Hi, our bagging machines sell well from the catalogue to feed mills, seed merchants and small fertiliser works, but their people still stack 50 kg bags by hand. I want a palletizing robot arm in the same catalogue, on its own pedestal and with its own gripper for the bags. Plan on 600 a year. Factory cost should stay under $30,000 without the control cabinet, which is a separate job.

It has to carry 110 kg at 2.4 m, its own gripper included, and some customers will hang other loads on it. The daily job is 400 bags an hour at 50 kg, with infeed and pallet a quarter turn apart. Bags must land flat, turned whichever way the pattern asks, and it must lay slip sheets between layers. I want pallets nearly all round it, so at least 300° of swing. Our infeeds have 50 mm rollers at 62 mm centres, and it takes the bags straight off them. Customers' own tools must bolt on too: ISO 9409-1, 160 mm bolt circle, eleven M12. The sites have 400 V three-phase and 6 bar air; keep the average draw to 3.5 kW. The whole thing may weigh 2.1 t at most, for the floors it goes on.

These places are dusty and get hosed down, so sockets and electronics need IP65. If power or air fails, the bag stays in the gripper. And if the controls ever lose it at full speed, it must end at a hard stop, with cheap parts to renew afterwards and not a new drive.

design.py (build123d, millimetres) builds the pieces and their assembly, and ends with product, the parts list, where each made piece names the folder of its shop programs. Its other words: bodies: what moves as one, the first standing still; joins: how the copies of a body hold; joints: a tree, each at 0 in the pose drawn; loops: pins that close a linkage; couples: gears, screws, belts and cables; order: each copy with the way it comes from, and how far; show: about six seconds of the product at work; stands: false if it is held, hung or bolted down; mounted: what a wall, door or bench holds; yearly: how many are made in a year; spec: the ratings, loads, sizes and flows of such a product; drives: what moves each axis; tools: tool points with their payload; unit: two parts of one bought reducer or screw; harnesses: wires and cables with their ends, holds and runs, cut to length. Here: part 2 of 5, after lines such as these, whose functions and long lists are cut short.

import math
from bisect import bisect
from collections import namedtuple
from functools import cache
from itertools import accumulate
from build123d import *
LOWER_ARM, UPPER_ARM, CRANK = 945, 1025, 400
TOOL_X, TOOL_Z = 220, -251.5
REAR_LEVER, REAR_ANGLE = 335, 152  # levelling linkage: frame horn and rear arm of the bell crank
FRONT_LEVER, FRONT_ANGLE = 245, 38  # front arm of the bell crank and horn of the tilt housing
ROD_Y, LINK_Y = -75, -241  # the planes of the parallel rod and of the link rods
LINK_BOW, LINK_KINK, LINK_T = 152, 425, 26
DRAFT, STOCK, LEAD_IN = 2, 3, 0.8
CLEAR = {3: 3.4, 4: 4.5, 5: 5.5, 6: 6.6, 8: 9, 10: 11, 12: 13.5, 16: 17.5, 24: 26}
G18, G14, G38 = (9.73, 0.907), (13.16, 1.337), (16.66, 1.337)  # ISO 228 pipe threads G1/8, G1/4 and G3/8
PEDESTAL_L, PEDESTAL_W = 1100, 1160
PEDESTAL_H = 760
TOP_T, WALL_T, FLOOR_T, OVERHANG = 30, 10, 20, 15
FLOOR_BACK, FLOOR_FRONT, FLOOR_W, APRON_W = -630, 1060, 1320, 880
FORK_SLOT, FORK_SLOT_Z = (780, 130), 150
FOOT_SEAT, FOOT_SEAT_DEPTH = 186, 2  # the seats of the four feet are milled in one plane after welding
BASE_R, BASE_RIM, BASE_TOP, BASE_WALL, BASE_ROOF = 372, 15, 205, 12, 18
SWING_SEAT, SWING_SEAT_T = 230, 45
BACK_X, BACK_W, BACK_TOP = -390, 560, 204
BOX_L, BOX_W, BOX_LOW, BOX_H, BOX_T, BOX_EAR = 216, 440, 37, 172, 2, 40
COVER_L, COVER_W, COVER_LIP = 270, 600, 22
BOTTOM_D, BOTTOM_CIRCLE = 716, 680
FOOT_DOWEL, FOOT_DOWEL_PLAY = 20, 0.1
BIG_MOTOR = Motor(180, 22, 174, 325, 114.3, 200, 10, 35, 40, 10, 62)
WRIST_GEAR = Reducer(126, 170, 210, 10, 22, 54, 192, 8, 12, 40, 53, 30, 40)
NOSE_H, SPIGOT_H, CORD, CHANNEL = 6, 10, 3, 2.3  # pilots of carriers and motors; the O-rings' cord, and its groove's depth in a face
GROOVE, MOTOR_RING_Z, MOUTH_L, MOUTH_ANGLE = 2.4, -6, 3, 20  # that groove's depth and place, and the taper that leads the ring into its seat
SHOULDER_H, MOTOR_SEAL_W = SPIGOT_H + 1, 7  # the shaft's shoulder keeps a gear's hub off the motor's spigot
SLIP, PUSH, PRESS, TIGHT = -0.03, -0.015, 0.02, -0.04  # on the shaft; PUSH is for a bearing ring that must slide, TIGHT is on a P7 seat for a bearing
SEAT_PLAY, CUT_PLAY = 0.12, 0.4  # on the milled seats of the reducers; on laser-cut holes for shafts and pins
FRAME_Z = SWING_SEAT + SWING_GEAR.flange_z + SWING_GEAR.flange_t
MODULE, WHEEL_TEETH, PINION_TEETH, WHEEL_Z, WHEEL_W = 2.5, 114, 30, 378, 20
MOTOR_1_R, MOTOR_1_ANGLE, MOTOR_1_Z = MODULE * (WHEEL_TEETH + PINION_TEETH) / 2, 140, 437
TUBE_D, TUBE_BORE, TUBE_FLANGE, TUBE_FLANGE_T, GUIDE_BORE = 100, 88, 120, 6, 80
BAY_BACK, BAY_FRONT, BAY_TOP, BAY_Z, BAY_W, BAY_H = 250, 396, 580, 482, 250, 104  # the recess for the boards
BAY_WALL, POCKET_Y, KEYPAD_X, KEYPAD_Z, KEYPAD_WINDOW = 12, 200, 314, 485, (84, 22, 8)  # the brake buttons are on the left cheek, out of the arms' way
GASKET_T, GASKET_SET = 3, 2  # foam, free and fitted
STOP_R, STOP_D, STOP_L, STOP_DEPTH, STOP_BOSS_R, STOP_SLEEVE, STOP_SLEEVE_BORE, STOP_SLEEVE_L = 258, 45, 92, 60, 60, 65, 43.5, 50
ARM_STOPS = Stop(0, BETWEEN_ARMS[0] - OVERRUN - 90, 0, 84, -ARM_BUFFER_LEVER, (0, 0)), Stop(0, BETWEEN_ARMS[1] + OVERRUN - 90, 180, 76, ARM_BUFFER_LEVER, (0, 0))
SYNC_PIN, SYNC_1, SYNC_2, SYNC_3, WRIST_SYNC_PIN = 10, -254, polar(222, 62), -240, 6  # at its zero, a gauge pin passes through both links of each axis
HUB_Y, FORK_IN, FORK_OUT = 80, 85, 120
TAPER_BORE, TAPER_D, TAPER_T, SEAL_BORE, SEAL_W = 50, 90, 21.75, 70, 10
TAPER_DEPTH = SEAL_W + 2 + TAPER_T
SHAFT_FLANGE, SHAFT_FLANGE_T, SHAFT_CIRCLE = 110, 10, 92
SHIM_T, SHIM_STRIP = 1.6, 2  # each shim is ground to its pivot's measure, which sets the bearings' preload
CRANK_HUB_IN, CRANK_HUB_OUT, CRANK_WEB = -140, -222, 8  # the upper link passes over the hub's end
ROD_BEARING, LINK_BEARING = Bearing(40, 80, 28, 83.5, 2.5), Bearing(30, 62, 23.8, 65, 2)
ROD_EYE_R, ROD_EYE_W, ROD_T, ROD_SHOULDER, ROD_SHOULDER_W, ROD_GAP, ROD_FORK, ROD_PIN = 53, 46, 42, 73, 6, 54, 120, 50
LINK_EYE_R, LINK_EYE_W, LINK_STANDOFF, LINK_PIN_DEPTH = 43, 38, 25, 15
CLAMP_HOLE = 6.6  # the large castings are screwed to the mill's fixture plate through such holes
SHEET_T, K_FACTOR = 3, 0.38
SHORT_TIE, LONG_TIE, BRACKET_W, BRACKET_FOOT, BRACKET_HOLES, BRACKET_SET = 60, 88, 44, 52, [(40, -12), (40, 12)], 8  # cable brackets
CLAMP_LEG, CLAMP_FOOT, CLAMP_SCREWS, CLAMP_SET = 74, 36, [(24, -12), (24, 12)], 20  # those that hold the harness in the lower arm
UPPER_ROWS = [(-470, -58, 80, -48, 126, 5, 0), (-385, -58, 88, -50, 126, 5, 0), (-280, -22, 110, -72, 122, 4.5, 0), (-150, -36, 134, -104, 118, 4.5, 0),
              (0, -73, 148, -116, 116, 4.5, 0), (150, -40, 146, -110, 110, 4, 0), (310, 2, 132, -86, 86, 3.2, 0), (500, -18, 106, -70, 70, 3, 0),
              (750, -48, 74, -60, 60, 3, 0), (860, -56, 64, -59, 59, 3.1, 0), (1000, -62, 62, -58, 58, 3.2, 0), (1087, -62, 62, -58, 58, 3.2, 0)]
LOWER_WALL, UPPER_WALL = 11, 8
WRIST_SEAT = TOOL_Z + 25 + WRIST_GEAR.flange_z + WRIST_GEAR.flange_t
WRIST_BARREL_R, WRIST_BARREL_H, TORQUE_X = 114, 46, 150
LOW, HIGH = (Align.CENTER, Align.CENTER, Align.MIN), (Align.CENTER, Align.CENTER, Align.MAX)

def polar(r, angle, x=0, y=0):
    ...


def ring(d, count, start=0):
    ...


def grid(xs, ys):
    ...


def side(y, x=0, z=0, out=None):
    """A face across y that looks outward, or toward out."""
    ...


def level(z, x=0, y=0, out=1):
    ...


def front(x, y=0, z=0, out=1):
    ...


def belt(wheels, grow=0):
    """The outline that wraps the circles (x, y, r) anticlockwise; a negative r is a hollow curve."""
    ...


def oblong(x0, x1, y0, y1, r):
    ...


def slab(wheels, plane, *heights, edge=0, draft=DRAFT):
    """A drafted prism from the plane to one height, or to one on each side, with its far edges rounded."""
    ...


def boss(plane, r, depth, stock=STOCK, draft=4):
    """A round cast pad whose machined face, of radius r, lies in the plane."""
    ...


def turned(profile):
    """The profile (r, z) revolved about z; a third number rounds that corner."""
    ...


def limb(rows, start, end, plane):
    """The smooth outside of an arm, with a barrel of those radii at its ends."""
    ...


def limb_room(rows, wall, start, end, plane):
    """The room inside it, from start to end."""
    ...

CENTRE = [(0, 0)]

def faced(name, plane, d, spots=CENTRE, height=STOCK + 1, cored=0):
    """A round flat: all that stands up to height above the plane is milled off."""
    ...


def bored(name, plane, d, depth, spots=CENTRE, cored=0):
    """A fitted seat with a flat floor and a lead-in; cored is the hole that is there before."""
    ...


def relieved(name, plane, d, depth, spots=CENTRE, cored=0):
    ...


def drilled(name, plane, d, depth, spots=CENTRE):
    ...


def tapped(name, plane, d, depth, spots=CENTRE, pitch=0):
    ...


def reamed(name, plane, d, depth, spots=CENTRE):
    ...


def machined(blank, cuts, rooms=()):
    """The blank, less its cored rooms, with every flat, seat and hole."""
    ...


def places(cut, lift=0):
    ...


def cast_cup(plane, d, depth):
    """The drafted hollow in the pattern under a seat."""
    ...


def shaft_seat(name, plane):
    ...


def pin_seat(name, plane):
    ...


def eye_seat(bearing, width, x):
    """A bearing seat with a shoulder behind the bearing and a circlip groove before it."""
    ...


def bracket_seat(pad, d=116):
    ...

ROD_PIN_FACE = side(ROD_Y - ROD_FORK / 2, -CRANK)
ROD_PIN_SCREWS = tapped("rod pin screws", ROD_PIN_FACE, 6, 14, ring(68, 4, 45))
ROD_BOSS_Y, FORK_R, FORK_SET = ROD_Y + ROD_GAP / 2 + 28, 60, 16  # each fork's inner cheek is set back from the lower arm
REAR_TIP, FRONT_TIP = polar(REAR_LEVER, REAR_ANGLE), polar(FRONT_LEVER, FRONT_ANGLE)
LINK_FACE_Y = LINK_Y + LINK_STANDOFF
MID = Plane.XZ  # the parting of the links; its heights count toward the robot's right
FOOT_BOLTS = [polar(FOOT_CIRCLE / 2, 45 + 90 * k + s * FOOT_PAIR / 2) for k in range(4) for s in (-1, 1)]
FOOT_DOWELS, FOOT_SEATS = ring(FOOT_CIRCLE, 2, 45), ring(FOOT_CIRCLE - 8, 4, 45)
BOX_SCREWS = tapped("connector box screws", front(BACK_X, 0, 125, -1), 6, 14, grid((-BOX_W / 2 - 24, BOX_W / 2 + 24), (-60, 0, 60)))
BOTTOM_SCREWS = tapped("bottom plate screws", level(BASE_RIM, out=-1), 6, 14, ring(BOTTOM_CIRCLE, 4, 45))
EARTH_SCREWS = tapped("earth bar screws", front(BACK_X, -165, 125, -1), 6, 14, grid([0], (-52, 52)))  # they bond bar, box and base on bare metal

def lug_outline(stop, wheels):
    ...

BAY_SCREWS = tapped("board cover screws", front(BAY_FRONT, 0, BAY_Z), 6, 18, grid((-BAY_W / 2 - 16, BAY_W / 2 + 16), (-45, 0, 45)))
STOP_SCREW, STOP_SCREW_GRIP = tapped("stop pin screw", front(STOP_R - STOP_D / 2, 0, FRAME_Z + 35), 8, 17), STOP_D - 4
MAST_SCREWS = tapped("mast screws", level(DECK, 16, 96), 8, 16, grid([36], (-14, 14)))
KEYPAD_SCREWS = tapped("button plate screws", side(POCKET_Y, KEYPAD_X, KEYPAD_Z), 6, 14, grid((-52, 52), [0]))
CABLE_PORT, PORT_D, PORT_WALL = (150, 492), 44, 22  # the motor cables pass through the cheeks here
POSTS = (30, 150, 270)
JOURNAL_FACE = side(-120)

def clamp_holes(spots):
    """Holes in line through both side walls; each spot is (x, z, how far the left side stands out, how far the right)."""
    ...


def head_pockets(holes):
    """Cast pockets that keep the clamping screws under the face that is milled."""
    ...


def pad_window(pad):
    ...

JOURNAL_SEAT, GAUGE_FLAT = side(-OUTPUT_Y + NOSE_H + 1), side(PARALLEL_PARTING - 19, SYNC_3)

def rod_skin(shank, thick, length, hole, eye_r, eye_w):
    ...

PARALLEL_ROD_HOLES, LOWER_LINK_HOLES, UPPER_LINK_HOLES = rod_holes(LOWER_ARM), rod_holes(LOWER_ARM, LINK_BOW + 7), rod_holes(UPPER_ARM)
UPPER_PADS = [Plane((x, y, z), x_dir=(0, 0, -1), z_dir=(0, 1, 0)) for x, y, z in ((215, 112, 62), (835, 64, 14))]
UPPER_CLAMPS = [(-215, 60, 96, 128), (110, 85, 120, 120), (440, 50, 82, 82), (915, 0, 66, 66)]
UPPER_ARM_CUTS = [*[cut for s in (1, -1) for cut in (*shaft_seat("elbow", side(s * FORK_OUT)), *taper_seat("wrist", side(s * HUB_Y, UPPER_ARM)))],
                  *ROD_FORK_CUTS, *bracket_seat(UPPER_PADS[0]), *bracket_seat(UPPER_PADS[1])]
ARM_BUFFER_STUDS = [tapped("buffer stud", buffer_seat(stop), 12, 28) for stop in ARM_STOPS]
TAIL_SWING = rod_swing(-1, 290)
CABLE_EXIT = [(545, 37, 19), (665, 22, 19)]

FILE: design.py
WRIST_BOSS_Y = 31  # the inner faces of the bosses behind the wrist's bearing seats
# The hood over the lower arm and the buffers' room to bulge have a roof and solid cheeks, so that the arm is a closed box across the elbow
HOOD, BUFFER_ROOMS = [(0, 0, 82), (-330, -120, 118), (330, -120, 126)], [lug_outline(stop, oblong(-70, 0, -70, 70, 10)) for stop in ARM_STOPS]
HOOD_WALL, HOOD_WINDOW = 14, [(44, 6, 30), (188, 14, 38)]  # the harness passes through the window, and is strapped through it


@cache
def upper_arm_skin():
    with BuildPart() as arm:
        add(limb(UPPER_ROWS, 68, 62, MID))
        with BuildSketch(level(0, UPPER_ARM + 60)):  # draft on the nose
            Polygon((0, 0), (-2, -70), (10, -70), (10, 70), (-2, 70), align=None)
        extrude(amount=70, both=True, mode=Mode.SUBTRACT)
        for s in (1, -1):
            add(boss(side(s * FORK_OUT), 60, 50))
            add(boss(side(s * HUB_Y, UPPER_ARM), 55, 70, draft=2))
            add(cast_cup(side(s * HUB_Y, UPPER_ARM), 80, 39), mode=Mode.SUBTRACT)
        add(boss(ROD_PIN_FACE, 45, 36, draft=2))
        for pad in UPPER_PADS:
            add(boss(pad, 46, 38, draft=8))
    return arm.part


def hood_wall(outline):
    return slab([(x, z, r + HOOD_WALL) for x, z, r in outline], MID, -130, 130, draft=0)


@cache
def upper_arm_rooms():
    with BuildPart() as room:
        add(limb_room(UPPER_ROWS, UPPER_WALL, -CRANK, UPPER_ARM + 8, MID))
        add(hood_wall(HOOD), mode=Mode.SUBTRACT)
        fillet(room.edges(Select.NEW), 4)
        add([hood_wall(outline) for outline in BUFFER_ROOMS], mode=Mode.SUBTRACT)
        for s in (1, -1):  # metal behind the bearing seats
            add(boss(side(s * WRIST_BOSS_Y, UPPER_ARM, out=-s), 64, 40, stock=0, draft=10), mode=Mode.SUBTRACT)
        add(slab([(-CRANK, FORK_SET, 70), (-320, 30, 32)], MID.offset(-ROD_BOSS_Y), 120, draft=0), mode=Mode.SUBTRACT)
        for stop in ARM_STOPS:  # a floor from wall to wall over each buffer
            outward = math.copysign(18, stop.lever)
            add(slab(lug_outline(stop, oblong(-30, 30, outward - 74, outward + 74, 10)), MID, -130, 130, draft=0), mode=Mode.SUBTRACT)
        add(slab(HOOD, MID, -FORK_IN, FORK_IN, edge=6, draft=0))
        add(slab(HOOD_WINDOW, level(20), 90, draft=0))
        fillet(room.edges(Select.NEW), 4)
        for outline, left in zip(BUFFER_ROOMS, (68, 100)):
            add(slab(outline, MID, -left, 68, edge=8, draft=0))
        add(slab([(-CRANK, 0, ROD_BEARING.bore / 2 + HOOD_WALL)], MID.offset(-ROD_BOSS_Y), 80, draft=0), mode=Mode.SUBTRACT)  # metal round the rod pin's inner seat
    with BuildPart() as underside:  # of the tail, round the fork's inner cheek
        add(slab(oblong(-CRANK - 90, -270, -90, 10, 8), MID, -FORK_IN, -ROD_Y, draft=0))
        add(slab([(-270, -30, 30), (-196, -30, 30), (-216, 16, 12), (-270, 2, 12)], MID, -FORK_OUT, draft=0))
        add(slab([(-CRANK, FORK_SET, FORK_R)], MID.offset(-ROD_BOSS_Y), 80, draft=0), mode=Mode.SUBTRACT)
    return [room.part, slab(TAIL_SWING, MID.offset(-ROD_Y), -ROD_GAP / 2, ROD_GAP / 2, draft=0),
            slab(oblong(-300, -236, -42, 26, 22), level(70), 110, draft=0), slab(oblong(-200, -90, -38, 8, 20), level(90), 110, draft=0),  # two windows in its back
            slab([(-CRANK - 6, 12, 48)], MID, -108, 20, edge=12, draft=0), underside.part,  # the tail is open below
            pad_window(UPPER_PADS[0]), slab(CABLE_EXIT, MID.offset(-35), -65)]


def make_upper_arm():
    return machined(upper_arm_skin(), UPPER_ARM_CUTS + clamp_holes(UPPER_CLAMPS) + ARM_BUFFER_STUDS, upper_arm_rooms())


# ---------------------------------------------------------------- levelling linkage
BELL_PARTING = -184
BELL_HOLES = drilled("clamping holes", side(BELL_PARTING - 16), CLAMP_HOLE, 36, [polar(180, REAR_ANGLE), polar(140, FRONT_ANGLE), (-50, 160)])
BELL_WEB = side(CRANK_HUB_IN - TAPER_DEPTH - CRANK_WEB)
BELL_CRANK_CUTS = [
    faced("hub", side(CRANK_HUB_IN, out=1), 140, cored=70), bored("inner bearing seat", side(CRANK_HUB_IN, out=1), TAPER_D + TIGHT, TAPER_DEPTH, cored=70),
    relieved("web bore", side(CRANK_HUB_IN - TAPER_DEPTH, out=1), 80, CRANK_WEB + 1, cored=66),
    faced("hub", side(CRANK_HUB_OUT), 140, cored=70), bored("outer bearing seat", side(CRANK_HUB_OUT), TAPER_D + TIGHT, BELL_WEB.origin.Y - CRANK_HUB_OUT, cored=70),
    *pin_seat("rear arm", side(LINK_FACE_Y, *REAR_TIP)), *pin_seat("front arm", side(LINK_FACE_Y, *FRONT_TIP))]


@cache
def bell_crank_skin():
    parting = MID.offset(-BELL_PARTING)
    with BuildPart() as crank:
        for tip in (REAR_TIP, FRONT_TIP):
            add(slab([(0, 0, 36), (*tip, 22)], parting, -14, 14, edge=7, draft=4))
            add(slab([(*tip, 34)], parting, -22, BELL_PARTING - LINK_FACE_Y + STOCK))
        add(slab([(REAR_TIP[0], REAR_TIP[1] + 14, 17), (FRONT_TIP[0], FRONT_TIP[1] + 14, 17)], parting, -13, 13, edge=7, draft=4))
        add(slab([(0, 0, 62)], parting, BELL_PARTING - CRANK_HUB_IN - STOCK, BELL_PARTING - CRANK_HUB_OUT + STOCK))
        with Locations(side(BELL_PARTING)):
            add(turned([(0, -60), (41, -60), (36, 0), (41, 60), (0, 60)]), mode=Mode.SUBTRACT)
    return crank.part


def make_bell_crank():
    return machined(bell_crank_skin(), [*BELL_CRANK_CUTS, BELL_HOLES])


LOWER_LINK_CUTS, UPPER_LINK_CUTS = ([cut for x in (0, length) for cut in eye_seat(LINK_BEARING, LINK_EYE_W, x)] for length in (LOWER_ARM, UPPER_ARM))


def lower_link_skin():
    """Kinked, so that it clears the shoulder gearbox until the forward buffer is fully pressed."""
    shank = [(15, 4, 15), (LINK_KINK, LINK_BOW - 174, -150), (LOWER_ARM - 15, 4, 15), (LINK_KINK, LINK_BOW - 124, 150)]
    return rod_skin(shank, LINK_T, LOWER_ARM, LINK_BEARING.d - 8, LINK_EYE_R, LINK_EYE_W)


def make_lower_link():
    return machined(lower_link_skin(), [*LOWER_LINK_CUTS, LOWER_LINK_HOLES])


def upper_link_skin():
    return rod_skin([(15, 0, 17), (UPPER_ARM / 2, 0, 21), (UPPER_ARM - 15, 0, 17)], LINK_T, UPPER_ARM, LINK_BEARING.d - 8, LINK_EYE_R, LINK_EYE_W)


def make_upper_link():
    return machined(upper_link_skin(), [*UPPER_LINK_CUTS, UPPER_LINK_HOLES])


# ---------------------------------------------------------------- tilt housing
WRIST_BOLTS = tapped("reducer screws", level(WRIST_SEAT, TOOL_X, out=-1), 8, 21, ring(WRIST_GEAR.circle, WRIST_GEAR.count))
TORQUE_SCREWS = tapped("torque arm screws", WRIST_BOLTS.plane, 6, 14, grid([TORQUE_X - 26], (-13, 13)))
TILT_PAD = Plane((98, FORK_OUT, -84), x_dir=(-1, 0, -1), z_dir=(0, 1, 0))
TILT_SIDE_HOLES = [*clamp_holes([(x, z, FORK_OUT + 4, FORK_OUT + 4) for x, z in ((170, -122), (228, -126), (34, -70), (199, -124))]),
                   drilled("clamping hole", side(-FORK_OUT - 4, 90, 10), CLAMP_HOLE, 45)]  # this one is in the horn alone: its screw passes beside the left ear
TILT_DECK_HOLES = drilled("clamping holes", level(WRIST_SEAT - STOCK, TOOL_X, out=-1), CLAMP_HOLE, 58, ring(210, 4, 45))
TILT_DATUM = level(FRONT_TIP[1] + 35, FRONT_TIP[0], -135)  # it stands on this flat while the reducer seat is milled
TILT_JIG = [*TILT_SIDE_HOLES, TILT_DECK_HOLES]
TILT_HOUSING_CUTS = [
    *shaft_seat("wrist", side(FORK_OUT)), *shaft_seat("wrist", side(-FORK_OUT)), *pin_seat("horn", side(LINK_FACE_Y, *FRONT_TIP)),
    bracket_seat(TILT_PAD)[0], bracket_seat(TILT_PAD)[1]._replace(depth=14),
    faced("datum flat", TILT_DATUM, 136), faced("reducer face", WRIST_BOLTS.plane, 300, cored=160), bored("reducer seat", WRIST_BOLTS.plane, WRIST_GEAR.body + SEAT_PLAY, WRIST_BARREL_H + 2, cored=160), WRIST_BOLTS, TORQUE_SCREWS]
BARREL = [(TOOL_X, 0, WRIST_BARREL_R), (TOOL_X + 108, 0, 34)]
TILT_WEB = [(20, -94, 13), (112, -160, 7), (53, -97, -10), (0, 0, 98), (91, -24, 11), (0, 0, -83)]  # it joins the ears under the upper arm's nose


@cache
def tilt_housing_skin():
    with BuildPart() as housing:
        add(slab([(0, 0, 70), (128, -150, 40), (236, -168, 22), (238, -122, 22), (216, 48, -125)], MID, -FORK_OUT + 8, FORK_OUT - 8, edge=10))
        add(slab([(0, 0, 52), (140, -88, 20), (169, -28, -40), (*FRONT_TIP, 50)], MID.offset(FORK_IN - 4), 37, edge=6))  # horn; its root blends into the ear
        add(boss(side(LINK_FACE_Y, *FRONT_TIP), 33, 110, draft=5))
        add(slab(oblong(100, 300, TILT_DATUM.origin.Z + 1, 260, 10), MID.offset(220), -160, draft=1), mode=Mode.SUBTRACT)
        add(slab(BARREL, level(WRIST_SEAT - STOCK), WRIST_BARREL_H + STOCK, draft=0))
        for s in (1, -1):
            add(boss(side(s * FORK_OUT), 57, 16))
        add(boss(TILT_PAD, 46, 14))
    return housing.part


@cache
def tilt_housing_rooms():
    top = WRIST_SEAT + WRIST_BARREL_H
    with BuildPart() as room:
        add(head_pockets(TILT_DECK_HOLES))
        add(slab(BARREL, level(WRIST_SEAT - STOCK), WRIST_BARREL_H, draft=0), mode=Mode.INTERSECT)
        add(slab(oblong(-120, 400, top, 250, 12), MID, -FORK_IN - 1, FORK_IN + 1, draft=0))
        add(slab(oblong(-120, TOOL_X - WRIST_BARREL_R - 4, top - 70, 0, 12), MID, -FORK_IN - 1, FORK_IN + 1, draft=0))
        add(slab(TILT_WEB, MID, -FORK_OUT, FORK_OUT, draft=0), mode=Mode.SUBTRACT)
        fillet(room.edges(Select.NEW).filter_by(Plane.XZ), 10)
        add(slab(BARREL, level(WRIST_SEAT - STOCK), -40, draft=0))
        with Locations((TOOL_X, 0, WRIST_SEAT - 20)):
            Cylinder(WRIST_GEAR.body / 2 - STOCK, 90, align=LOW)
        add(boss(side(LINK_FACE_Y + 60, *FRONT_TIP), 22, 75, stock=0, draft=6))
    return [room.part]


def make_tilt_housing():
    return machined(tilt_housing_skin(), TILT_HOUSING_CUTS + TILT_JIG, tilt_housing_rooms())

Round = namedtuple("Round", "z outside inside cuts", defaults=((), ()))  # from z upward, in steps of (diameter, length, lead-in)


def contour(z, steps, way):
    """The points (r, z) along the steps, with a lead-in on every free corner. way: 1 outside, -1 inside."""
    points = []
    for k, (d, length, *lead) in enumerate(steps):
        c = lead[0] if lead else LEAD_IN
        below, above = (not 0 <= j < len(steps) or way * (d - steps[j][0]) > 2 * c for j in (k - 1, k + 1))
        points += [(d / 2 - way * c, z), (d / 2, z + c)] if below else [(d / 2, z)]
        z += length
        points += [(d / 2, z - c), (d / 2 - way * c, z)] if above else [(d / 2, z)]
    return points


def lathed(piece):
    outside = contour(piece.z, piece.outside, 1)
    inside = contour(piece.z, piece.inside, -1) or [(0, piece.z), (0, outside[-1][1])]
    return machined(turned(outside + inside[::-1]), piece.cuts)


def sleeve(d, bore, length):
    return Round(0, [(d, length)], [(bore, length)])


# The shafts slide in their cones, so that preload can be set, and a shaft drawn for its shim, without moving cone or seal
SEAL_LAND, CONE_SEAT = FORK_OUT - HUB_Y + SEAL_W + 2, 22
STUB_Z, STUB = -SEAL_LAND - CONE_SEAT, [(TAPER_BORE + PUSH, CONE_SEAT, 2), (SEAL_BORE + SLIP, SEAL_LAND, 2.2), (SHAFT_FLANGE, SHAFT_FLANGE_T)]
STUB_HOLES = drilled("flange screws", level(SHAFT_FLANGE_T), CLEAR[8], SHAFT_FLANGE_T + 1, ring(SHAFT_CIRCLE, 6))
PIVOT_SHAFT = Round(STUB_Z - SHIM_T, [STUB[0], (SEAL_BORE + SLIP, SEAL_LAND + SHIM_T, 2.2), STUB[2]], (), [STUB_HOLES, tapped("puller thread", level(SHAFT_FLANGE_T), 12, 20)])
CRANK_LAND, CRANK_SPAN = -CRANK_HUB_IN - FORK_OUT + SEAL_W + 2, 2 * TAPER_T + CRANK_WEB
NUT_Z, NUT_THREAD, NUT_PITCH = CRANK_LAND + CRANK_SPAN, 13, 1.5
LINK_SHAFT = Round(STUB_Z, [*STUB, (SEAL_BORE + SLIP, CRANK_LAND - SHAFT_FLANGE_T, 2.2), (TAPER_BORE + PUSH, CRANK_SPAN - 2, 1), (47.9, 3), (TAPER_BORE, NUT_THREAD, 1)], (), [STUB_HOLES])
ROD_PIN_LAND, ROD_SPACER_L, ROD_PIN_HEAD = (ROD_FORK - ROD_BEARING.width) / 2, (ROD_GAP - ROD_BEARING.width) / 2 + 2, 8
ROD_PIN_JOURNAL = ROD_BEARING.width + ROD_SPACER_L + 15
ROD_PIN_SHAPE = Round(-ROD_PIN_LAND - ROD_PIN_JOURNAL, [(ROD_BEARING.bore + PRESS, ROD_PIN_JOURNAL, 2), (ROD_PIN + SLIP, ROD_PIN_LAND), (84, ROD_PIN_HEAD)], (),
                      [drilled("flange screws", level(ROD_PIN_HEAD), CLEAR[6], ROD_PIN_HEAD + 1, ROD_PIN_SCREWS.spots), tapped("puller thread", level(ROD_PIN_HEAD), 12, 20)])
ROD_SPACER = Round(0, [(ROD_PIN - 2, ROD_SPACER_L - 9), (ROD_SHOULDER - 0.6, 7), (ROD_PIN - 2, 2, 0.3)], [(ROD_BEARING.bore + 0.1, ROD_SPACER_L)])  # its collar centres it in the eye until the pin is in
JOURNAL_L = JOURNAL_FACE.origin.Y - JOURNAL_SEAT.origin.Y - 5
JOURNAL_GRIP = 0.06  # an s6 seat in the parallel arm
JOURNAL_PIN = Round(-JOURNAL_L - ROD_BEARING.width, [(ROD_BEARING.bore + PRESS, ROD_BEARING.width + 2), (ROD_BEARING.bore + JOURNAL_GRIP, JOURNAL_L - 2), (50, 5.8)])
LINK_COLLAR = LINK_STANDOFF - LINK_BEARING.width / 2
LINK_PIN = Round(1 - LINK_PIN_DEPTH, [(LINK_BEARING.bore + SLIP, LINK_PIN_DEPTH - 1), (40, LINK_COLLAR), (LINK_BEARING.bore + SLIP, 23)], [(CLEAR[12], LINK_PIN_DEPTH + LINK_COLLAR + 22)])
LINK_CAP_H = 12
LINK_CAP = Round(0, [(40, LINK_CAP_H - 4), (72, 4)], [(CLEAR[12], LINK_CAP_H)])
STOP_PIN_SIDE = Plane((STOP_D / 2, 0, FRAME_Z - STOP_SCREW.plane.origin.Z), x_dir=(0, 0, 1), z_dir=(1, 0, 0))  # the screw lies in the pin's neutral axis; the slot's walls take the blow
STOP_PIN = Round(-STOP_DEPTH, [(STOP_D + 2 * SLIP, STOP_DEPTH + STOP_L, 1.5)], (),
                 [relieved("screw seat", STOP_PIN_SIDE, 15, STOP_D - STOP_SCREW_GRIP), drilled("screw hole", STOP_PIN_SIDE, CLEAR[8], STOP_D)])
TUBE_L = MOTOR_1_Z - SWING_SEAT + 3
CABLE_TUBE = Round(-TUBE_FLANGE_T, [(TUBE_FLANGE - 0.15, TUBE_FLANGE_T), (TUBE_D, TUBE_L, 2.4)], [(TUBE_BORE, TUBE_L + TUBE_FLANGE_T, 2.4)])
GUIDE_L, GUIDE_COLLAR = TUBE_L + SWING_SEAT_T + 5, 6  # it lines the tube and the base's hole, so that the cables touch no metal
CABLE_GUIDE = Round(-GUIDE_L, [(TUBE_BORE - 0.4, GUIDE_L), (TUBE_D - 4, GUIDE_COLLAR)], [(GUIDE_BORE, GUIDE_L + GUIDE_COLLAR, 2)])

# Tool flange ISO 9409-1-160-11-M12; the gripper takes six of its threads
DISC_D, DISC_T, DISC_RECESS, DISC_GRIP = 200, 25, 100, 9  # over this web the screw heads leave the recess's fitted 8 mm free for a tool's spigot
TOOL_BOLTS = tapped("tool screws", level(0, out=-1), 12, DISC_T + 4, ring(160, 6, 30))
TOOL_DOWEL, TOOL_DOWEL_D, DISC_SCREWS = [(80, 0)], 12, [polar(40, post + a) for post in POSTS for a in (-24, 0, 24)]
DISC_GAUGE_HOLE = reamed("gauge hole", front(DISC_D / 2, 0, DISC_T / 2), WRIST_SYNC_PIN, 8)
TOOL_DISC = Round(0, [(DISC_D, DISC_T, 1.5)], [(DISC_RECESS, 8), (DISC_RECESS - 4, DISC_T - DISC_GRIP - 8), (WRIST_GEAR.nose, DISC_GRIP)],
                  [TOOL_BOLTS._replace(spots=ring(160, 12)[1:]), DISC_GAUGE_HOLE, reamed("dowel hole", TOOL_BOLTS.plane, TOOL_DOWEL_D, 14, TOOL_DOWEL), drilled("carrier screws", level(DISC_T - DISC_GRIP, out=-1), CLEAR[8], DISC_GRIP + 1, DISC_SCREWS)])

# The gears run at up to 13 m/s, and start and stop the swing at peak torque in every cycle. They are case-hardened 0.5 deep to 60 HRC: at 7800 Nm,
# with a load factor of 3.5, their flanks bear 960 MPa of 1300 allowed. The shop grinds bores and faces after the quench, but no flanks
BACKLASH, WHEEL_PILOT, WHEEL_RECESS, WHEEL_WEB = 0.12, 160, 6, 8
WHEEL_SCREWS = drilled("gear screws", level(WHEEL_RECESS + WHEEL_WEB), CLEAR[6], WHEEL_WEB + 1, ring(142, 6))
CENTRE_GEAR = Round(0, [(MODULE * (WHEEL_TEETH + 2), WHEEL_W, 0.5)], [(WHEEL_PILOT, WHEEL_RECESS), (122, WHEEL_WEB), (240, WHEEL_W - WHEEL_RECESS - WHEEL_WEB)], [WHEEL_SCREWS])
PINION_L, PINION_SEAT = MOTOR_1_Z - SHOULDER_H - WHEEL_Z + 1, BIG_MOTOR.shaft_l - SHOULDER_H + 1
PINION = Round(0, [(MODULE * (PINION_TEETH + 2), WHEEL_W + 2, 0.5), (58, PINION_L - WHEEL_W - 2)], [(46, PINION_L - PINION_SEAT), (BIG_MOTOR.shaft, PINION_SEAT)])
KEYWAY_TO = BIG_MOTOR.shaft / 2 + 3.3  # DIN 6885
PINION_WASHER = sleeve(44, CLEAR[10], 6)


def toothed(blank, teeth):
    """The blank with its involute tooth gaps, 20 degrees."""
    r, rise = MODULE * teeth / 2, lambda angle: math.tan(angle) - angle
    base, root = r * math.cos(math.radians(20)), r - 1.25 * MODULE
    radii = [max(base, root) + (r + 1.1 * MODULE - max(base, root)) * (k / 5) ** 2 for k in range(6)]
    half = [math.degrees((math.pi * MODULE / 2 + BACKLASH) / (2 * r) - rise(math.radians(20)) + rise(math.acos(base / at))) for at in radii]
    flanks = [[polar(at, s * angle) for at, angle in zip(radii, half)] for s in (1, -1)]
    with BuildSketch() as gap:
        with BuildLine():
            for flank in flanks:
                Spline(*flank)
            Polyline(flanks[0][-1], (r + 2 * MODULE, 0), flanks[1][-1])
            Polyline(flanks[0][0], *([polar(root, half[0]), polar(root, -half[0])] if root < base else []), flanks[1][0])
        make_face()
    with BuildPart() as gear:
        add(blank)
        with BuildSketch():
            with PolarLocations(0, teeth, 180 / teeth):
                add(gap.sketch)
        extrude(amount=WHEEL_W + 2, mode=Mode.SUBTRACT)
    return gear.part


def make_pivot_shaft():
    return lathed(PIVOT_SHAFT)


def make_link_shaft():
    return lathed(LINK_SHAFT)


def make_rod_pin():
    return lathed(ROD_PIN_SHAPE)


def make_rod_spacer():
    return lathed(ROD_SPACER)


def make_journal_pin():
    return lathed(JOURNAL_PIN)


def make_link_pin():
    return lathed(LINK_PIN)


def make_link_cap():
    return lathed(LINK_CAP)


def make_stop_pin():
    return lathed(STOP_PIN)


def make_cable_tube():
    return lathed(CABLE_TUBE)


def make_cable_guide():
    return lathed(CABLE_GUIDE)


def make_eye_post():
    return lathed(EYE_POST)


def make_tool_disc():
    return lathed(TOOL_DISC)


def make_pinion_washer():
    return lathed(PINION_WASHER)


def make_centre_gear():
    return toothed(lathed(CENTRE_GEAR), WHEEL_TEETH)


def make_pinion():
    gear = toothed(lathed(PINION), PINION_TEETH)
    with BuildPart() as pinion:
        add(gear)
        Box(KEYWAY_TO, BIG_MOTOR.key, PINION_L, align=(Align.MIN, Align.CENTER, Align.MIN), mode=Mode.SUBTRACT)
    return pinion.part


# ---------------------------------------------------------------- plate and sheet
Sheet = namedtuple("Sheet", "t flat bends cuts", defaults=((), ()))  # a bend: the way to its flange, where it starts, 1 up or -1 down


def allowance(t):
    """The length of a square bend whose inner radius is one thickness."""
    return math.pi / 2 * (1 + K_FACTOR) * t


def folded(sheet):
    with BuildPart() as blank:
        extrude(sheet.flat, sheet.t, dir=(0, 0, 1))
    part = blank.part.solid()
    for way, start, up in sheet.bends:
        out = Vector(*polar(1, way))
        root, hinge = Plane(out * start, z_dir=out), Axis(out * start + Vector(0, 0, sheet.t * (0.5 + 1.5 * up)), out.cross(Vector(0, 0, up)))
        web, flange = part.split(root, Keep.BOTTOM), part.split(root.offset(allowance(sheet.t)), Keep.TOP)
        knee = Solid.revolve(web.faces().sort_by(Axis((0, 0, 0), out))[-1], 90, hinge)
        part = web.fuse(knee, flange.translate(out * -allowance(sheet.t)).rotate(hinge, 90)).solid()
    return machined(part, sheet.cuts)


def panel(length, width, corner=0, holes=(), windows=()):
    """A rectangle with round holes (d, spots) and windows (length, width, corner radius, spots)."""
    with BuildSketch() as flat:
        RectangleRounded(length, width, corner) if corner else Rectangle(length, width)
        for d, spots in holes:
            with Locations(*spots):
                Circle(d / 2, mode=Mode.SUBTRACT)
        for *size, spots in windows:
            with Locations(*spots):
                RectangleRounded(*size, mode=Mode.SUBTRACT)
    return flat.sketch


def pivot_shim_sheet():
    with BuildSketch() as flat:
        Circle(SHAFT_FLANGE / 2)
        Circle((SEAL_BORE + CUT_PLAY) / 2, mode=Mode.SUBTRACT)
        with Locations(*STUB_HOLES.spots):
            Circle(CLEAR[8] / 2, mode=Mode.SUBTRACT)
    return Sheet(SHIM_T, flat.sketch)


# The pedestal is MAG welded with 7 mm fillets
WALL_H, WALL_X, WALL_Y, RIB_H = PEDESTAL_H - TOP_T - FLOOR_T, PEDESTAL_L / 2 - OVERHANG - 10, PEDESTAL_W / 2 - OVERHANG, 300
PEDESTAL_SEATS = faced("foot seats", level(TOP_T - FOOT_SEAT_DEPTH), FOOT_SEAT, FOOT_SEATS, FOOT_SEAT_DEPTH + 1)
PEDESTAL_HOLES = drilled("clamping holes", level(TOP_T), CLAMP_HOLE, TOP_T + 2, ring(560, 8, 22.5))
PEDESTAL_JIG = [PEDESTAL_HOLES, tapped("base bolts", level(TOP_T), 24, TOP_T + 7, FOOT_BOLTS), reamed("dowel holes", level(TOP_T), FOOT_DOWEL, 20 + FOOT_SEAT_DEPTH, FOOT_DOWELS)]
CLIP_SCREWS = tapped("cable clip screws", level(WALL_T), 6, WALL_T + 2, [(-462, 225), (-412, -75)])
ANCHORS = grid((FLOOR_BACK + 45, 0, -FLOOR_BACK - 45), (45 - FLOOR_W / 2, FLOOR_W / 2 - 45)) + grid([FLOOR_FRONT - 60], (60 - APRON_W / 2, APRON_W / 2 - 60))  # for M20


def pedestal_top_sheet():
    return Sheet(TOP_T, panel(PEDESTAL_L, PEDESTAL_W, 15, [(300, CENTRE)]), cuts=[PEDESTAL_SEATS, *PEDESTAL_JIG])


def pedestal_front_sheet():
    return Sheet(WALL_T, panel(PEDESTAL_L - 2 * OVERHANG, WALL_H, windows=[(*FORK_SLOT, 20, [(0, FORK_SLOT_Z - FLOOR_T - WALL_H / 2)])]), cuts=[CLIP_SCREWS])


def pedestal_side_sheet():
    return Sheet(WALL_T, panel(2 * (WALL_Y - WALL_T), WALL_H))


def pedestal_rib_sheet():
    return Sheet(WALL_T, panel(2 * (WALL_Y - WALL_T), RIB_H))


def floor_plate_sheet():
    half = [(FLOOR_BACK, -FLOOR_W / 2), (-FLOOR_BACK, -FLOOR_W / 2), (-FLOOR_BACK, -APRON_W / 2), (FLOOR_FRONT, -APRON_W / 2)]
    with BuildSketch() as flat:
        Polygon(*half, *[(x, -y) for x, y in half[::-1]], align=None)
        fillet(flat.vertices(), 20)
        RectangleRounded(2 * WALL_X - 160, 2 * WALL_Y - 160, 60, mode=Mode.SUBTRACT)
        with Locations(*ANCHORS):
            Circle(12, mode=Mode.SUBTRACT)
    return Sheet(FLOOR_T, flat.sketch)


BASE_BRACKET = Plane((-270, 18, BASE_RIM), x_dir=(0, 1, 0), z_dir=(0, 0, 1))
BASE_BRACKET_HOLES = [tuple(BASE_BRACKET.from_local_coords(spot))[:2] for spot in BRACKET_HOLES]
DRAINS = ring(BOTTOM_CIRCLE - 80, 4, 45)  # for what comes down the cable guide; the base holds only sheathed cables


def bottom_plate_sheet():
    with BuildSketch() as flat:
        Circle(BOTTOM_D / 2)
        with Locations(*BOTTOM_SCREWS.spots, *BASE_BRACKET_HOLES):
            Circle(CLEAR[6] / 2, mode=Mode.SUBTRACT)
        with Locations(*DRAINS):
            Circle(5, mode=Mode.SUBTRACT)
    return Sheet(SHEET_T, flat.sketch)


# The large cut-out is that of a heavy-duty housing, size 10B
POWER_SPOT, BUS_SPOT, SIGNAL_SPOT, AIR_SPOT, POWER_HOLES = (0, -30), (-60, 25), (0, 25), (60, 25), grid((-41.5, 41.5), (-16, 16))
EARTH_SPOT, LID_EARTH_SPOT, EARTH_LUG = (-120, -30), (0, -110), BOX_T + 5.2  # box and cover each have an earth stud, on bare metal
# The box is shut on all sides, IP65: walls, floor and rim are welded tight, the cover lies on a gasket, and the trunk leaves by a sealing grommet
RIM_T, RIM_OUT, RIM_IN, WELD_LAND, GROMMET_Z, COVER_X = 6, 18, 8, 5, 96, BACK_X - BOX_L / 2
BOX_RIM, BOX_MOUTH = (BOX_L + 2 * RIM_OUT, BOX_W + 2 * RIM_OUT, 8), (BOX_L - 2 * RIM_IN, BOX_W - 2 * RIM_IN, 8)
RIM_X, RIM_Y = (BOX_L + RIM_OUT) / 2, (BOX_W + RIM_OUT) / 2  # the screws stand outside the walls
COVER_SCREWS = tapped("box cover screws", level(RIM_T), 6, RIM_T + 2, grid((-RIM_X, RIM_X), [k * RIM_Y / 2 for k in range(-2, 3)]) + grid([0], (-RIM_Y, RIM_Y)))


def connector_box_sheet():
    """The end wall with both sides."""
    side_x = BOX_W / 2 - 2 * BOX_T
    holes = [(16.5, [BUS_SPOT, SIGNAL_SPOT, AIR_SPOT]), (CLEAR[6], [EARTH_SPOT]), (CLEAR[4], [(POWER_SPOT[0] + x, POWER_SPOT[1] + y) for x, y in POWER_HOLES])]
    return Sheet(BOX_T, panel(2 * (side_x + allowance(BOX_T) + BOX_L - 3 * BOX_T), BOX_H, BOX_T, holes, [(65, 35, 3, [POWER_SPOT])]), [(0, side_x, 1), (180, side_x, 1)])


def box_floor_sheet():
    """The floor, bent from the wall that lies on the base; y is the height over the feet."""
    top, knee, width = BOX_LOW + BOX_H, BOX_LOW + BOX_T, BOX_W + 2 * WELD_LAND
    with BuildSketch() as flat:
        with Locations((0, top)):
            RectangleRounded(width, top - knee + allowance(BOX_T) + BOX_L + WELD_LAND - 2 * BOX_T, 3, align=(Align.CENTER, Align.MAX))
        with Locations((0, BOX_SCREWS.plane.origin.Z)):
            RectangleRounded(BOX_W + 2 * BOX_EAR, 144, 6)
        with Locations(*[(spot.position.Y, spot.position.Z) for cut in (BOX_SCREWS, EARTH_SCREWS) for spot in places(cut)]):
            Circle(CLEAR[6] / 2, mode=Mode.SUBTRACT)
        with Locations((0, GROMMET_Z)):
            Circle(PORT_D / 2, mode=Mode.SUBTRACT)
    return Sheet(BOX_T, flat.sketch, [(270, -knee, -1)])


def box_rim_sheet():
    return Sheet(RIM_T, panel(*BOX_RIM, windows=[(*BOX_MOUTH, CENTRE)]), cuts=[COVER_SCREWS])


def box_gasket_sheet():
    return Sheet(GASKET_T, panel(*BOX_RIM, [(COVER_HOLE, COVER_SCREWS.spots)], [(*BOX_MOUTH, CENTRE)]))


def box_cover_sheet():
    back, half, lip = COVER_L / 2 - 2 * BOX_T, COVER_W / 2 - 2 * BOX_T, allowance(BOX_T) + COVER_LIP - 2 * BOX_T
    with BuildSketch() as flat:
        with Locations((COVER_L / 2, 0)):
            RectangleRounded(COVER_L / 2 + back - 1, 2 * (half + lip), 4, align=(Align.MAX, Align.CENTER))
            RectangleRounded(COVER_L / 2 + back + lip, 2 * half - 2, 4, align=(Align.MAX, Align.CENTER))
        with Locations(*COVER_SCREWS.spots):
            Circle(COVER_HOLE / 2, mode=Mode.SUBTRACT)
        with Locations(LID_EARTH_SPOT):
            Circle(CLEAR[6] / 2, mode=Mode.SUBTRACT)
    return Sheet(BOX_T, flat.sketch, [(90, half, -1), (270, half, -1), (180, back, -1)])


def clamp_bracket_sheet():
    """An angle with a hole for the harness's lined clamp."""
    heel = 4 * SHEET_T - allowance(SHEET_T)
    with BuildSketch() as flat:
        with Locations((CLAMP_FOOT, 0)):
            RectangleRounded(CLAMP_FOOT - heel + CLAMP_LEG + 24, BRACKET_W, 6, align=(Align.MAX, Align.CENTER))
        with Locations((heel - CLAMP_LEG, 0), *CLAMP_SCREWS):
            Circle(CLEAR[6] / 2, mode=Mode.SUBTRACT)
    return Sheet(SHEET_T, flat.sketch, [(180, -2 * SHEET_T, 1)])


def bracket_sheet(tie):
    """An angle with a rung for the cable strap, that high over its foot."""
    heel = 4 * SHEET_T - allowance(SHEET_T)
    with BuildSketch() as flat:
        with Locations((BRACKET_FOOT, 0)):
            RectangleRounded(BRACKET_FOOT - heel + tie + 12, BRACKET_W, 6, align=(Align.MAX, Align.CENTER))
        with Locations((heel - tie + 21, 0)):
            RectangleRounded(18, BRACKET_W - 22, 3, mode=Mode.SUBTRACT)
        with Locations(*BRACKET_HOLES):
            Circle(CLEAR[6] / 2, mode=Mode.SUBTRACT)
    return Sheet(SHEET_T, flat.sketch, [(180, -2 * SHEET_T, 1)])


MAST_T, MAST_W, MAST_H, MAST_REACH = 5, 52, 210, 60


def cable_mast_sheet():
    """An angle on the deck whose head holds the trunk's clamp over axis 1."""
    head = 4 * MAST_T - allowance(MAST_T) - MAST_H
    with BuildSketch() as flat:
        Polygon((BRACKET_FOOT, -MAST_W / 2), (BRACKET_FOOT, MAST_W / 2), (head + 24, MAST_W / 2), (head - 16, -14), (head - 16, -MAST_REACH - 36), (head + 16, -MAST_REACH - 36),
                (head + 70, -MAST_W / 2), align=None)
        fillet(flat.vertices(), 6)
        with Locations(*MAST_SCREWS.spots):
            Circle(CLEAR[8] / 2, mode=Mode.SUBTRACT)
        with Locations((head, -MAST_REACH)):
            Circle(CLEAR[6] / 2, mode=Mode.SUBTRACT)
    return Sheet(MAST_T, flat.sketch, [(180, -2 * MAST_T, 1)])


UNION_D, UNION_H, STATOR_R, STATOR_TOP, STATOR_LOW, UNION_SPIGOT = 190, 100, 115, -8, -52, 50  # rotary union
DIAMOND_L, DIAMOND_LAND, DIAMOND_FLANK = 9, 2, 30  # its spigots centre it on tool disc and gripper plate, and a diamond pin on each face only clocks it
STATOR_SCREWS = tapped("torque arm screws", front(TORQUE_X, 0, (STATOR_TOP + STATOR_LOW) / 2), 6, 14, grid((-13, 13), [0]))


def torque_arm_sheet():
    """x = 0 on axis 4; it lies under the tilt housing with its leg down."""
    start = TORQUE_X - SHEET_T
    eye = start + allowance(SHEET_T) - 2 * SHEET_T + WRIST_SEAT - TOOL_Z - STATOR_SCREWS.plane.origin.Z
    with BuildSketch() as flat:
        with Locations((TORQUE_X - 38, 0)):
            RectangleRounded(eye + 52 - TORQUE_X, 50, 6, align=(Align.MIN, Align.CENTER))
        with Locations(*TORQUE_SCREWS.spots, *[(eye, y) for y, _ in STATOR_SCREWS.spots]):
            Circle(CLEAR[6] / 2, mode=Mode.SUBTRACT)
    return Sheet(SHEET_T, flat.sketch, [(0, start, 1)], [reamed("gauge hole", front(TORQUE_X + SHEET_T, 0, WRIST_SEAT - TOOL_Z - DISC_T / 2), WRIST_SYNC_PIN, SHEET_T + 2)])


# Behind the board cover
BOARD_T, BOARD_H, MEASURE_L, RELEASE_L, STANDOFF_L = 1.6, 84, 120, 60, 10
MEASURE_X, RELEASE_X, BATTERY_X = -16, 86, -101
MEASURE_HOLES, RELEASE_HOLES = (grid((5 - length / 2, length / 2 - 5), (5 - BOARD_H / 2, BOARD_H / 2 - 5)) for length in (MEASURE_L, RELEASE_L))
BATTERY_HOLES, BUTTONS, BUTTON_D = grid([0], (-38, 38)), grid((30, 10, -10, -30), [0]), 12
BOARD_COVER, BAY_WINDOW, BUTTON_PLATE, COVER_HOLE = (BAY_W + 56, BAY_H + 22, 8), (BAY_W, BAY_H, 10), (122, 44, 6), 7
STANDOFFS = [(x + at, y) for at, holes in ((MEASURE_X, MEASURE_HOLES), (RELEASE_X, RELEASE_HOLES), (BATTERY_X, BATTERY_HOLES)) for x, y in holes]


def board_cover_sheet():
    return Sheet(SHEET_T, panel(*BOARD_COVER, [(COVER_HOLE, BAY_SCREWS.spots)]), cuts=[drilled("standoff holes", level(SHEET_T), 4.2, SHEET_T + 1, STANDOFFS)])


def cover_gasket_sheet():
    return Sheet(GASKET_T, panel(*BOARD_COVER, [(COVER_HOLE, BAY_SCREWS.spots)], [(*BAY_WINDOW, CENTRE)]))


def button_plate_sheet():
    return Sheet(SHEET_T, panel(*BUTTON_PLATE, [(COVER_HOLE, KEYPAD_SCREWS.spots), (BUTTON_D + 0.3, BUTTONS)]))


def button_gasket_sheet():
    return Sheet(GASKET_T, panel(*BUTTON_PLATE, [(COVER_HOLE, KEYPAD_SCREWS.spots)], [(*KEYPAD_WINDOW, CENTRE)]))


def make_measurement_board():
    return folded(Sheet(BOARD_T, panel(MEASURE_L, BOARD_H, holes=[(3.2, MEASURE_HOLES)])))


def make_brake_release_board():
    return folded(Sheet(BOARD_T, panel(RELEASE_L, BOARD_H, holes=[(3.2, RELEASE_HOLES)])))


# Gripper, from the tool flange
GRIP_L, GRIP_W, GRIP_T = 560, 430, 15
GRIP_LOW = -UNION_H - GRIP_T
JAW_Y, JAW_Z, JAW_SHAFT, JAW_L, LEVER, JAW_STROKE = 170, -235, 25, 670, 80, 100
FINGERS, FINGER_PITCH, FINGER_T, TIE_ROD = 7, 62, 8, 12
KNEE, HEEL, TIP = (48, -150), (22, -250), (-142, -260)
TIE_ROD_L = (FINGERS - 1) * FINGER_PITCH + 26
LEVER_TIP = (JAW_STROKE / 2, math.sqrt(LEVER**2 - JAW_STROKE**2 / 4))
CYLINDER_X, CYLINDER_SPAN, BALL_W, EYE_BOLT, EYE_WASHER = 233, 460, 21, 16, 3  # 1870 N on the lever hold a claw shut with 117 Nm; a 50 kg bag at 2 g asks 29
REAR_EYE = (JAW_Y + LEVER_TIP[0] - CYLINDER_SPAN, JAW_Z + LEVER_TIP[1])
EYE_POST_L = GRIP_L / 2 - CYLINDER_X - BALL_W / 2
EYE_POST = Round(0, [(28, EYE_POST_L)], [(EYE_BOLT + 0.5, EYE_POST_L, 0.2)])  # the ball's narrow face bears right beside its bore; the stiff nuts of both eyes are tightened to 90 Nm
UNIT_BOLTS = 99  # two-bolt flange bearings, series 205
PRESS_STROKE, PRESS_BODY, PRESS_Z, PRESS_L, PRESS_W, PRESS_SCREWS = 125, 162, -292, 400, 240, grid((-48, 48), (-15, 15))
RAIL_L, RAIL_W, RAIL_H, RAIL_BORE, RAIL_BORE_Z, CUP_X, RAIL_INLET = 230, 32, 30, 8.8, 19, 90, 66
# A lift on each end plate keeps the cups above the press plate's face, and lowers them past the open claws for a slip sheet
LIFT_STROKE, LIFT_BODY, LIFT_W, LIFT_T, LIFT_Z, SLIDE_T = 175, 212, 84, 36, -207, 12
TOOL_WASHER = (30, 13, 6)  # DIN 7349, hardened: 60 kN of preload press the plate with 106 MPa
VALVES_Y, VALVES_L, VALVES_W, VALVES_H = 150, 150, 70, 42
VALVE_SCREWS = tapped("valve terminal screws", level(GRIP_T, 0, VALVES_Y), 5, 10, grid((-68, 68), (-28, 28)))
EDGE_SCREWS = [tapped("end plate screws", front(s * GRIP_L / 2, 0, GRIP_T / 2, s), 6, 18, grid((-190, -130, -70, 70, 130, 190), [0])) for s in (1, -1)]
CYLINDER_SEATS = relieved("cylinder screw seats", level(GRIP_T), 14.5, 9, PRESS_SCREWS)
GRIPPER_PLATE_CUTS = [bored("union pilot", level(GRIP_T), UNION_SPIGOT, 6), reamed("dowel hole", level(GRIP_T), TOOL_DOWEL_D, 10, TOOL_DOWEL), CYLINDER_SEATS, VALVE_SCREWS]
GRIPPER_PLATE_JIG = [drilled("cylinder screws", level(GRIP_T), CLEAR[8], GRIP_T + 1, PRESS_SCREWS), drilled("tool screws", level(GRIP_T), CLEAR[12], GRIP_T + 1, TOOL_BOLTS.spots), *EDGE_SCREWS]
UNIT_SCREWS = tapped("bearing unit screws", level(GRIP_T), 10, GRIP_T + 4, grid((-JAW_Y, JAW_Y), (JAW_Z - UNIT_BOLTS / 2, JAW_Z + UNIT_BOLTS / 2)))
LIFT_SCREWS = tapped("lift screws", level(GRIP_T), 5, GRIP_T + 2, grid((-16, 16), (-175, -125)))
RAIL_SCREWS = drilled("rail screws", level(0, out=-1), CLEAR[5], RAIL_H + 1, grid((-15, 15), (-10.5, 10.5)))
CUP_PORTS = tapped("cup ports", level(0, out=-1), G14[0], 11, grid((-CUP_X, CUP_X), [0]), G14[1])
RAIL_PORT = tapped("inlet", level(RAIL_H, RAIL_INLET), G18[0], 7, pitch=G18[1])
RAIL_ENDS = [tapped("end plug", front(s * RAIL_L / 2, 0, RAIL_BORE_Z, s), G18[0], 10, pitch=G18[1]) for s in (1, -1)]
CUP_RAIL_CUTS = [RAIL_SCREWS, CUP_PORTS, RAIL_PORT, *RAIL_ENDS]


def gripper_plate_sheet():
    windows = [(110, 130, 20, grid((-185, 185), (-105, 105))), (124, 36, 10, grid([0], (-VALVES_Y, VALVES_Y)))]
    return Sheet(GRIP_T, panel(GRIP_L, GRIP_W, windows=windows), cuts=GRIPPER_PLATE_CUTS + GRIPPER_PLATE_JIG)


def end_plate_sheet():
    half = [(110, JAW_Z + 10), (JAW_Y - 36, JAW_Z - 68), (GRIP_W / 2, JAW_Z - 68), (GRIP_W / 2, -UNION_H)]
    with BuildSketch() as flat:
        Polygon(*half, *[(-x, y) for x, y in half[::-1]], align=None)
        fillet(flat.vertices().filter_by_position(Axis.Y, 2 * JAW_Z, GRIP_LOW), 22)
        add(Face(belt([(*REAR_EYE, 24), (-JAW_Y, REAR_EYE[1] - 10, 62)])))  # the cylinder's ear
        with Locations((-JAW_Y, JAW_Z), (JAW_Y, JAW_Z)):
            Circle(JAW_SHAFT / 2 + 8, mode=Mode.SUBTRACT)
        with Locations((-88, -168), (88, -168)):
            SlotOverall(70, 56, mode=Mode.SUBTRACT)
    return Sheet(GRIP_T, flat.sketch, cuts=[drilled("plate screws", level(GRIP_T, 0, GRIP_LOW + GRIP_T / 2), CLEAR[6], GRIP_T + 1, EDGE_SCREWS[0].spots), UNIT_SCREWS, LIFT_SCREWS,
                                            drilled("cylinder pivot", level(GRIP_T), EYE_BOLT + 0.5, GRIP_T + 1, [REAR_EYE])])


def finger_sheet():
    with BuildSketch() as flat:
        add(Face(belt([(0, 0, 24), (KNEE[0] - 33, KNEE[1], -20), (HEEL[0] - 25, HEEL[1] + 31, -20), (*TIP, 4), (*HEEL, 13), (*KNEE, 14)])))
        Circle((JAW_SHAFT + CUT_PLAY) / 2, mode=Mode.SUBTRACT)
        with Locations(KNEE):
            Circle((TIE_ROD + CUT_PLAY) / 2, mode=Mode.SUBTRACT)
    return Sheet(FINGER_T, flat.sketch)


def jaw_lever_sheet():
    with BuildSketch() as flat:
        add(Face(belt([(0, 0, 26), (*LEVER_TIP, 18)])))
        Circle((JAW_SHAFT + CUT_PLAY) / 2, mode=Mode.SUBTRACT)
        with Locations(LEVER_TIP):
            Circle((EYE_BOLT + CUT_PLAY) / 2, mode=Mode.SUBTRACT)
    return Sheet(FINGER_T, flat.sketch)


def press_plate_sheet():
    start = PRESS_W / 2 - 2 * SHEET_T
    return Sheet(SHEET_T, panel(PRESS_L, 2 * (start + allowance(SHEET_T) + 18), 8, [(CLEAR[8], PRESS_SCREWS)]), [(90, start, 1), (270, start, 1)])


def make_cup_rail():
    with BuildPart() as rail:
        with BuildSketch(Plane.YZ):
            Rectangle(RAIL_W, RAIL_H, align=(Align.CENTER, Align.MIN))
            with Locations((0, RAIL_BORE_Z)):
                Circle(RAIL_BORE / 2, mode=Mode.SUBTRACT)
        extrude(amount=RAIL_L / 2, both=True)
    return machined(rail.part, CUP_RAIL_CUTS)


def make_jaw_shaft():
    with BuildPart() as shaft:
        Cylinder(JAW_SHAFT / 2, JAW_L)
    return shaft.part


def make_tie_rod():
    with BuildPart() as rod:
        Cylinder(TIE_ROD / 2, TIE_ROD_L)
    return rod.part


def make_pivot_shim():
    return folded(pivot_shim_sheet())


def make_pedestal_top():
    return folded(pedestal_top_sheet())

def make_pedestal_front():
    return folded(pedestal_front_sheet())


def make_pedestal_side():
    return folded(pedestal_side_sheet())


def make_pedestal_rib():
    return folded(pedestal_rib_sheet())


def make_floor_plate():
    return folded(floor_plate_sheet())


def make_bottom_plate():
    return folded(bottom_plate_sheet())


def make_connector_box():
    return folded(connector_box_sheet())


def make_box_floor():
    return folded(box_floor_sheet())


def make_box_rim():
    return folded(box_rim_sheet())


def make_box_gasket():
    return folded(box_gasket_sheet())


def make_clamp_bracket():
    return folded(clamp_bracket_sheet())


def make_box_cover():
    return folded(box_cover_sheet())


def make_torque_arm():
    return folded(torque_arm_sheet())


def make_board_cover():
    return folded(board_cover_sheet())


def make_cover_gasket():
    return folded(cover_gasket_sheet())


def make_button_plate():
    return folded(button_plate_sheet())


def make_button_gasket():
    return folded(button_gasket_sheet())


def make_cable_mast():
    return folded(cable_mast_sheet())


def make_gripper_plate():
    return folded(gripper_plate_sheet())


def make_end_plate():
    return folded(end_plate_sheet())


def make_finger():
    return folded(finger_sheet())


def make_jaw_lever():
    return folded(jaw_lever_sheet())


def make_press_plate():
    return folded(press_plate_sheet())


def make_short_bracket():
    return folded(bracket_sheet(SHORT_TIE))


def make_long_bracket():
    return folded(bracket_sheet(LONG_TIE))


# ---------------------------------------------------------------- standard parts
HEAD, KEY = {3: 5.5, 4: 7, 5: 8.5, 6: 10, 8: 13, 10: 16, 12: 18, 16: 24}, {3: 2.5, 4: 3, 5: 4, 6: 5, 8: 6, 10: 8, 12: 10, 16: 14}


def hoop(d, bore, low, high):
    return turned([(bore / 2, low), (d / 2, low), (d / 2, high), (bore / 2, high)])


def hexagon(flats, low, high):
    return Solid.extrude(Face(Wire.make_polygon([(x, y, low) for x, y in ring(flats / math.cos(math.pi / 6), 6)])), (0, 0, high - low))


def block(x0, x1, y0, y1, z0, z1):
    return Solid.make_box(x1 - x0, y1 - y0, z1 - z0, Plane((x0, y0, z0)))


def built(*solids, less=(), cuts=()):
    """A bought part: its solids, less its hollows, with plain holes for its threads."""
    with BuildPart() as part:
        add(solids)
        for hollow in less:
            add(hollow, mode=Mode.SUBTRACT)
        for cut in cuts:
            with Locations(*places(cut)):
                Cylinder(cut.d / 2, cut.depth, align=HIGH, mode=Mode.SUBTRACT)
    return part.part


def make_screw(d, length):
    r = HEAD[d] / 2
    return built(turned([(0, -length), (d / 2, -length), (d / 2, 0), (r, 0), (r, 0.9 * d), (r - 0.1 * d, d), (0, d)]), less=[hexagon(KEY[d], 0.45 * d, d)])


def make_button_screw(d, length):
    return built(turned([(0, -length), (d / 2, -length), (d / 2, 0), (0.875 * d, 0), (0.875 * d, 0.25 * d, 0.3 * d), (0.4 * d, 0.55 * d), (0, 0.55 * d)]), less=[hexagon(KEY[d] - 1, 0.2 * d, d)])


def make_base_bolt():
    return built(hoop(24, 0, -80, 0), hexagon(36, 0, 15))


def make_set_screw(d, length):
    return built(turned([(0, -length), (d / 2 - 0.6, -length), (d / 2, 0.6 - length), (d / 2, 0), (0, 0)]), less=[hexagon(d / 2, -d / 3, 0)])


def make_nut(d, flats, height):
    return built(hexagon(flats, 0, height), less=[hoop(d, 0, 0, height)])


def make_stiff_nut():
    return built(hexagon(24, 0, 14.8), hoop(21, 0, 14.8, 19.6), less=[hoop(EYE_BOLT, 0, 0, 20)])


def make_ring(d, bore, height):
    return built(hoop(d, bore, 0, height))


def make_shaft_nut():
    return built(turned([(25, 0), (30.5, 0), (34, 2), (34, NUT_THREAD), (25, NUT_THREAD)]), less=[Rot(0, 0, 90 * k) * block(31.5, 36, -3, 3, 0, NUT_THREAD) for k in range(4)])


def make_screw_plug(d, length, collar, height, key):
    return built(hoop(d, 0, -length, 0), hoop(collar, 0, 0, height), less=[hexagon(key, -0.8 * height, height)])


def make_o_ring(bore):
    return built(turned([(r + (bore + CORD) / 2, z) for r, z in ring(CORD, 12)]))  # the cord's section


def make_spigot_ring(spigot):
    return make_o_ring(spigot - 2 * GROOVE)


def make_lip_seal(bore, d, width):
    """The air side lies on z = 0."""
    shape = [(0.93, 0), (1, 0.1), (1, 0.9), (0.93, 1), (0.72, 1), (0.72, 0.28), (0.3, 0.28), (0.36, 0.88), (0.23, 0.95), (0, 0.72), (0.2, 0.28), (0.22, 0)]
    return built(turned([((bore + a * (d - bore)) / 2, b * width) for a, b in shape]))


def make_end_cap():
    return built(hoop(TAPER_D + 0.3, 0, 0, SEAL_W), less=[hoop(TAPER_D - 6, 0, 2.5, SEAL_W)])


def make_circlip(bearing):
    r = bearing.groove / 2
    with BuildPart() as clip:
        with BuildSketch():
            Circle(r)
            with Locations((0, -0.03 * r)):
                Circle(0.865 * r, mode=Mode.SUBTRACT)
            with Locations((-0.2 * r, -0.87 * r), (0.2 * r, -0.87 * r)):
                Circle(0.09 * r)
                Circle(0.036 * r, mode=Mode.SUBTRACT)
            Rectangle(0.24 * r, r, align=(Align.CENTER, Align.MAX), mode=Mode.SUBTRACT)
        extrude(amount=bearing.clip)
    return clip.part


def bearing_parts(bore, d, width, rows=1, rollers=False):
    """Outer ring, inner ring, rolling bodies and their tracks."""
    pitch, r = (bore + d) / 4, min(0.15 * (d - bore), 0.36 * width / rows)
    levels, count = [width * (k + 0.5) / rows for k in range(rows)], min(int(2.2 * pitch / r), 24 if rollers else 9)
    body = hoop(2 * r, 0, -r, r) if rollers else Solid.make_sphere(r)
    track = hoop(2 * (pitch + r) + 0.06, bore, -r - 0.03, r + 0.03) if rollers else Solid.make_torus(pitch, r + 0.03)
    rings = [turned([(land, 0), (seat + c, 0), (seat, abs(c)), (seat, width - abs(c)), (seat + c, width), (land, width)]) for land, seat, c in
             ((pitch + 0.6 * r, d / 2, -0.6), (pitch - 0.6 * r, bore / 2, 0.6))]
    return *rings, [Pos(x, y, z) * body for z in levels for x, y in ring(2 * pitch, count)], [Pos(0, 0, z) * track for z in levels]


def make_roller_bearing(bore, d, width):
    outer, inner, rollers, _ = bearing_parts(bore, d, width, rollers=True)
    return built(outer, inner, *rollers)


def make_shielded_bearing(bore, d, width):
    outer, inner, _, _ = bearing_parts(bore, d, width)
    return built(outer, inner, hoop(d - 2, bore + 2, 0.5, width - 0.5))


def make_outer_ring(bearing):
    outer, _, _, tracks = bearing_parts(*bearing[:3], 2, bearing == ROD_BEARING)
    return built(outer, less=tracks)


def make_inner_ring(bearing):
    _, inner, bodies, _ = bearing_parts(*bearing[:3], 2, bearing == ROD_BEARING)
    return built(inner, *bodies)


def make_taper_cup():
    return built(turned([(36.74, 0), (TAPER_D / 2 - 1, 0), (TAPER_D / 2, 1), (TAPER_D / 2, 17), (41.61, 17)]))
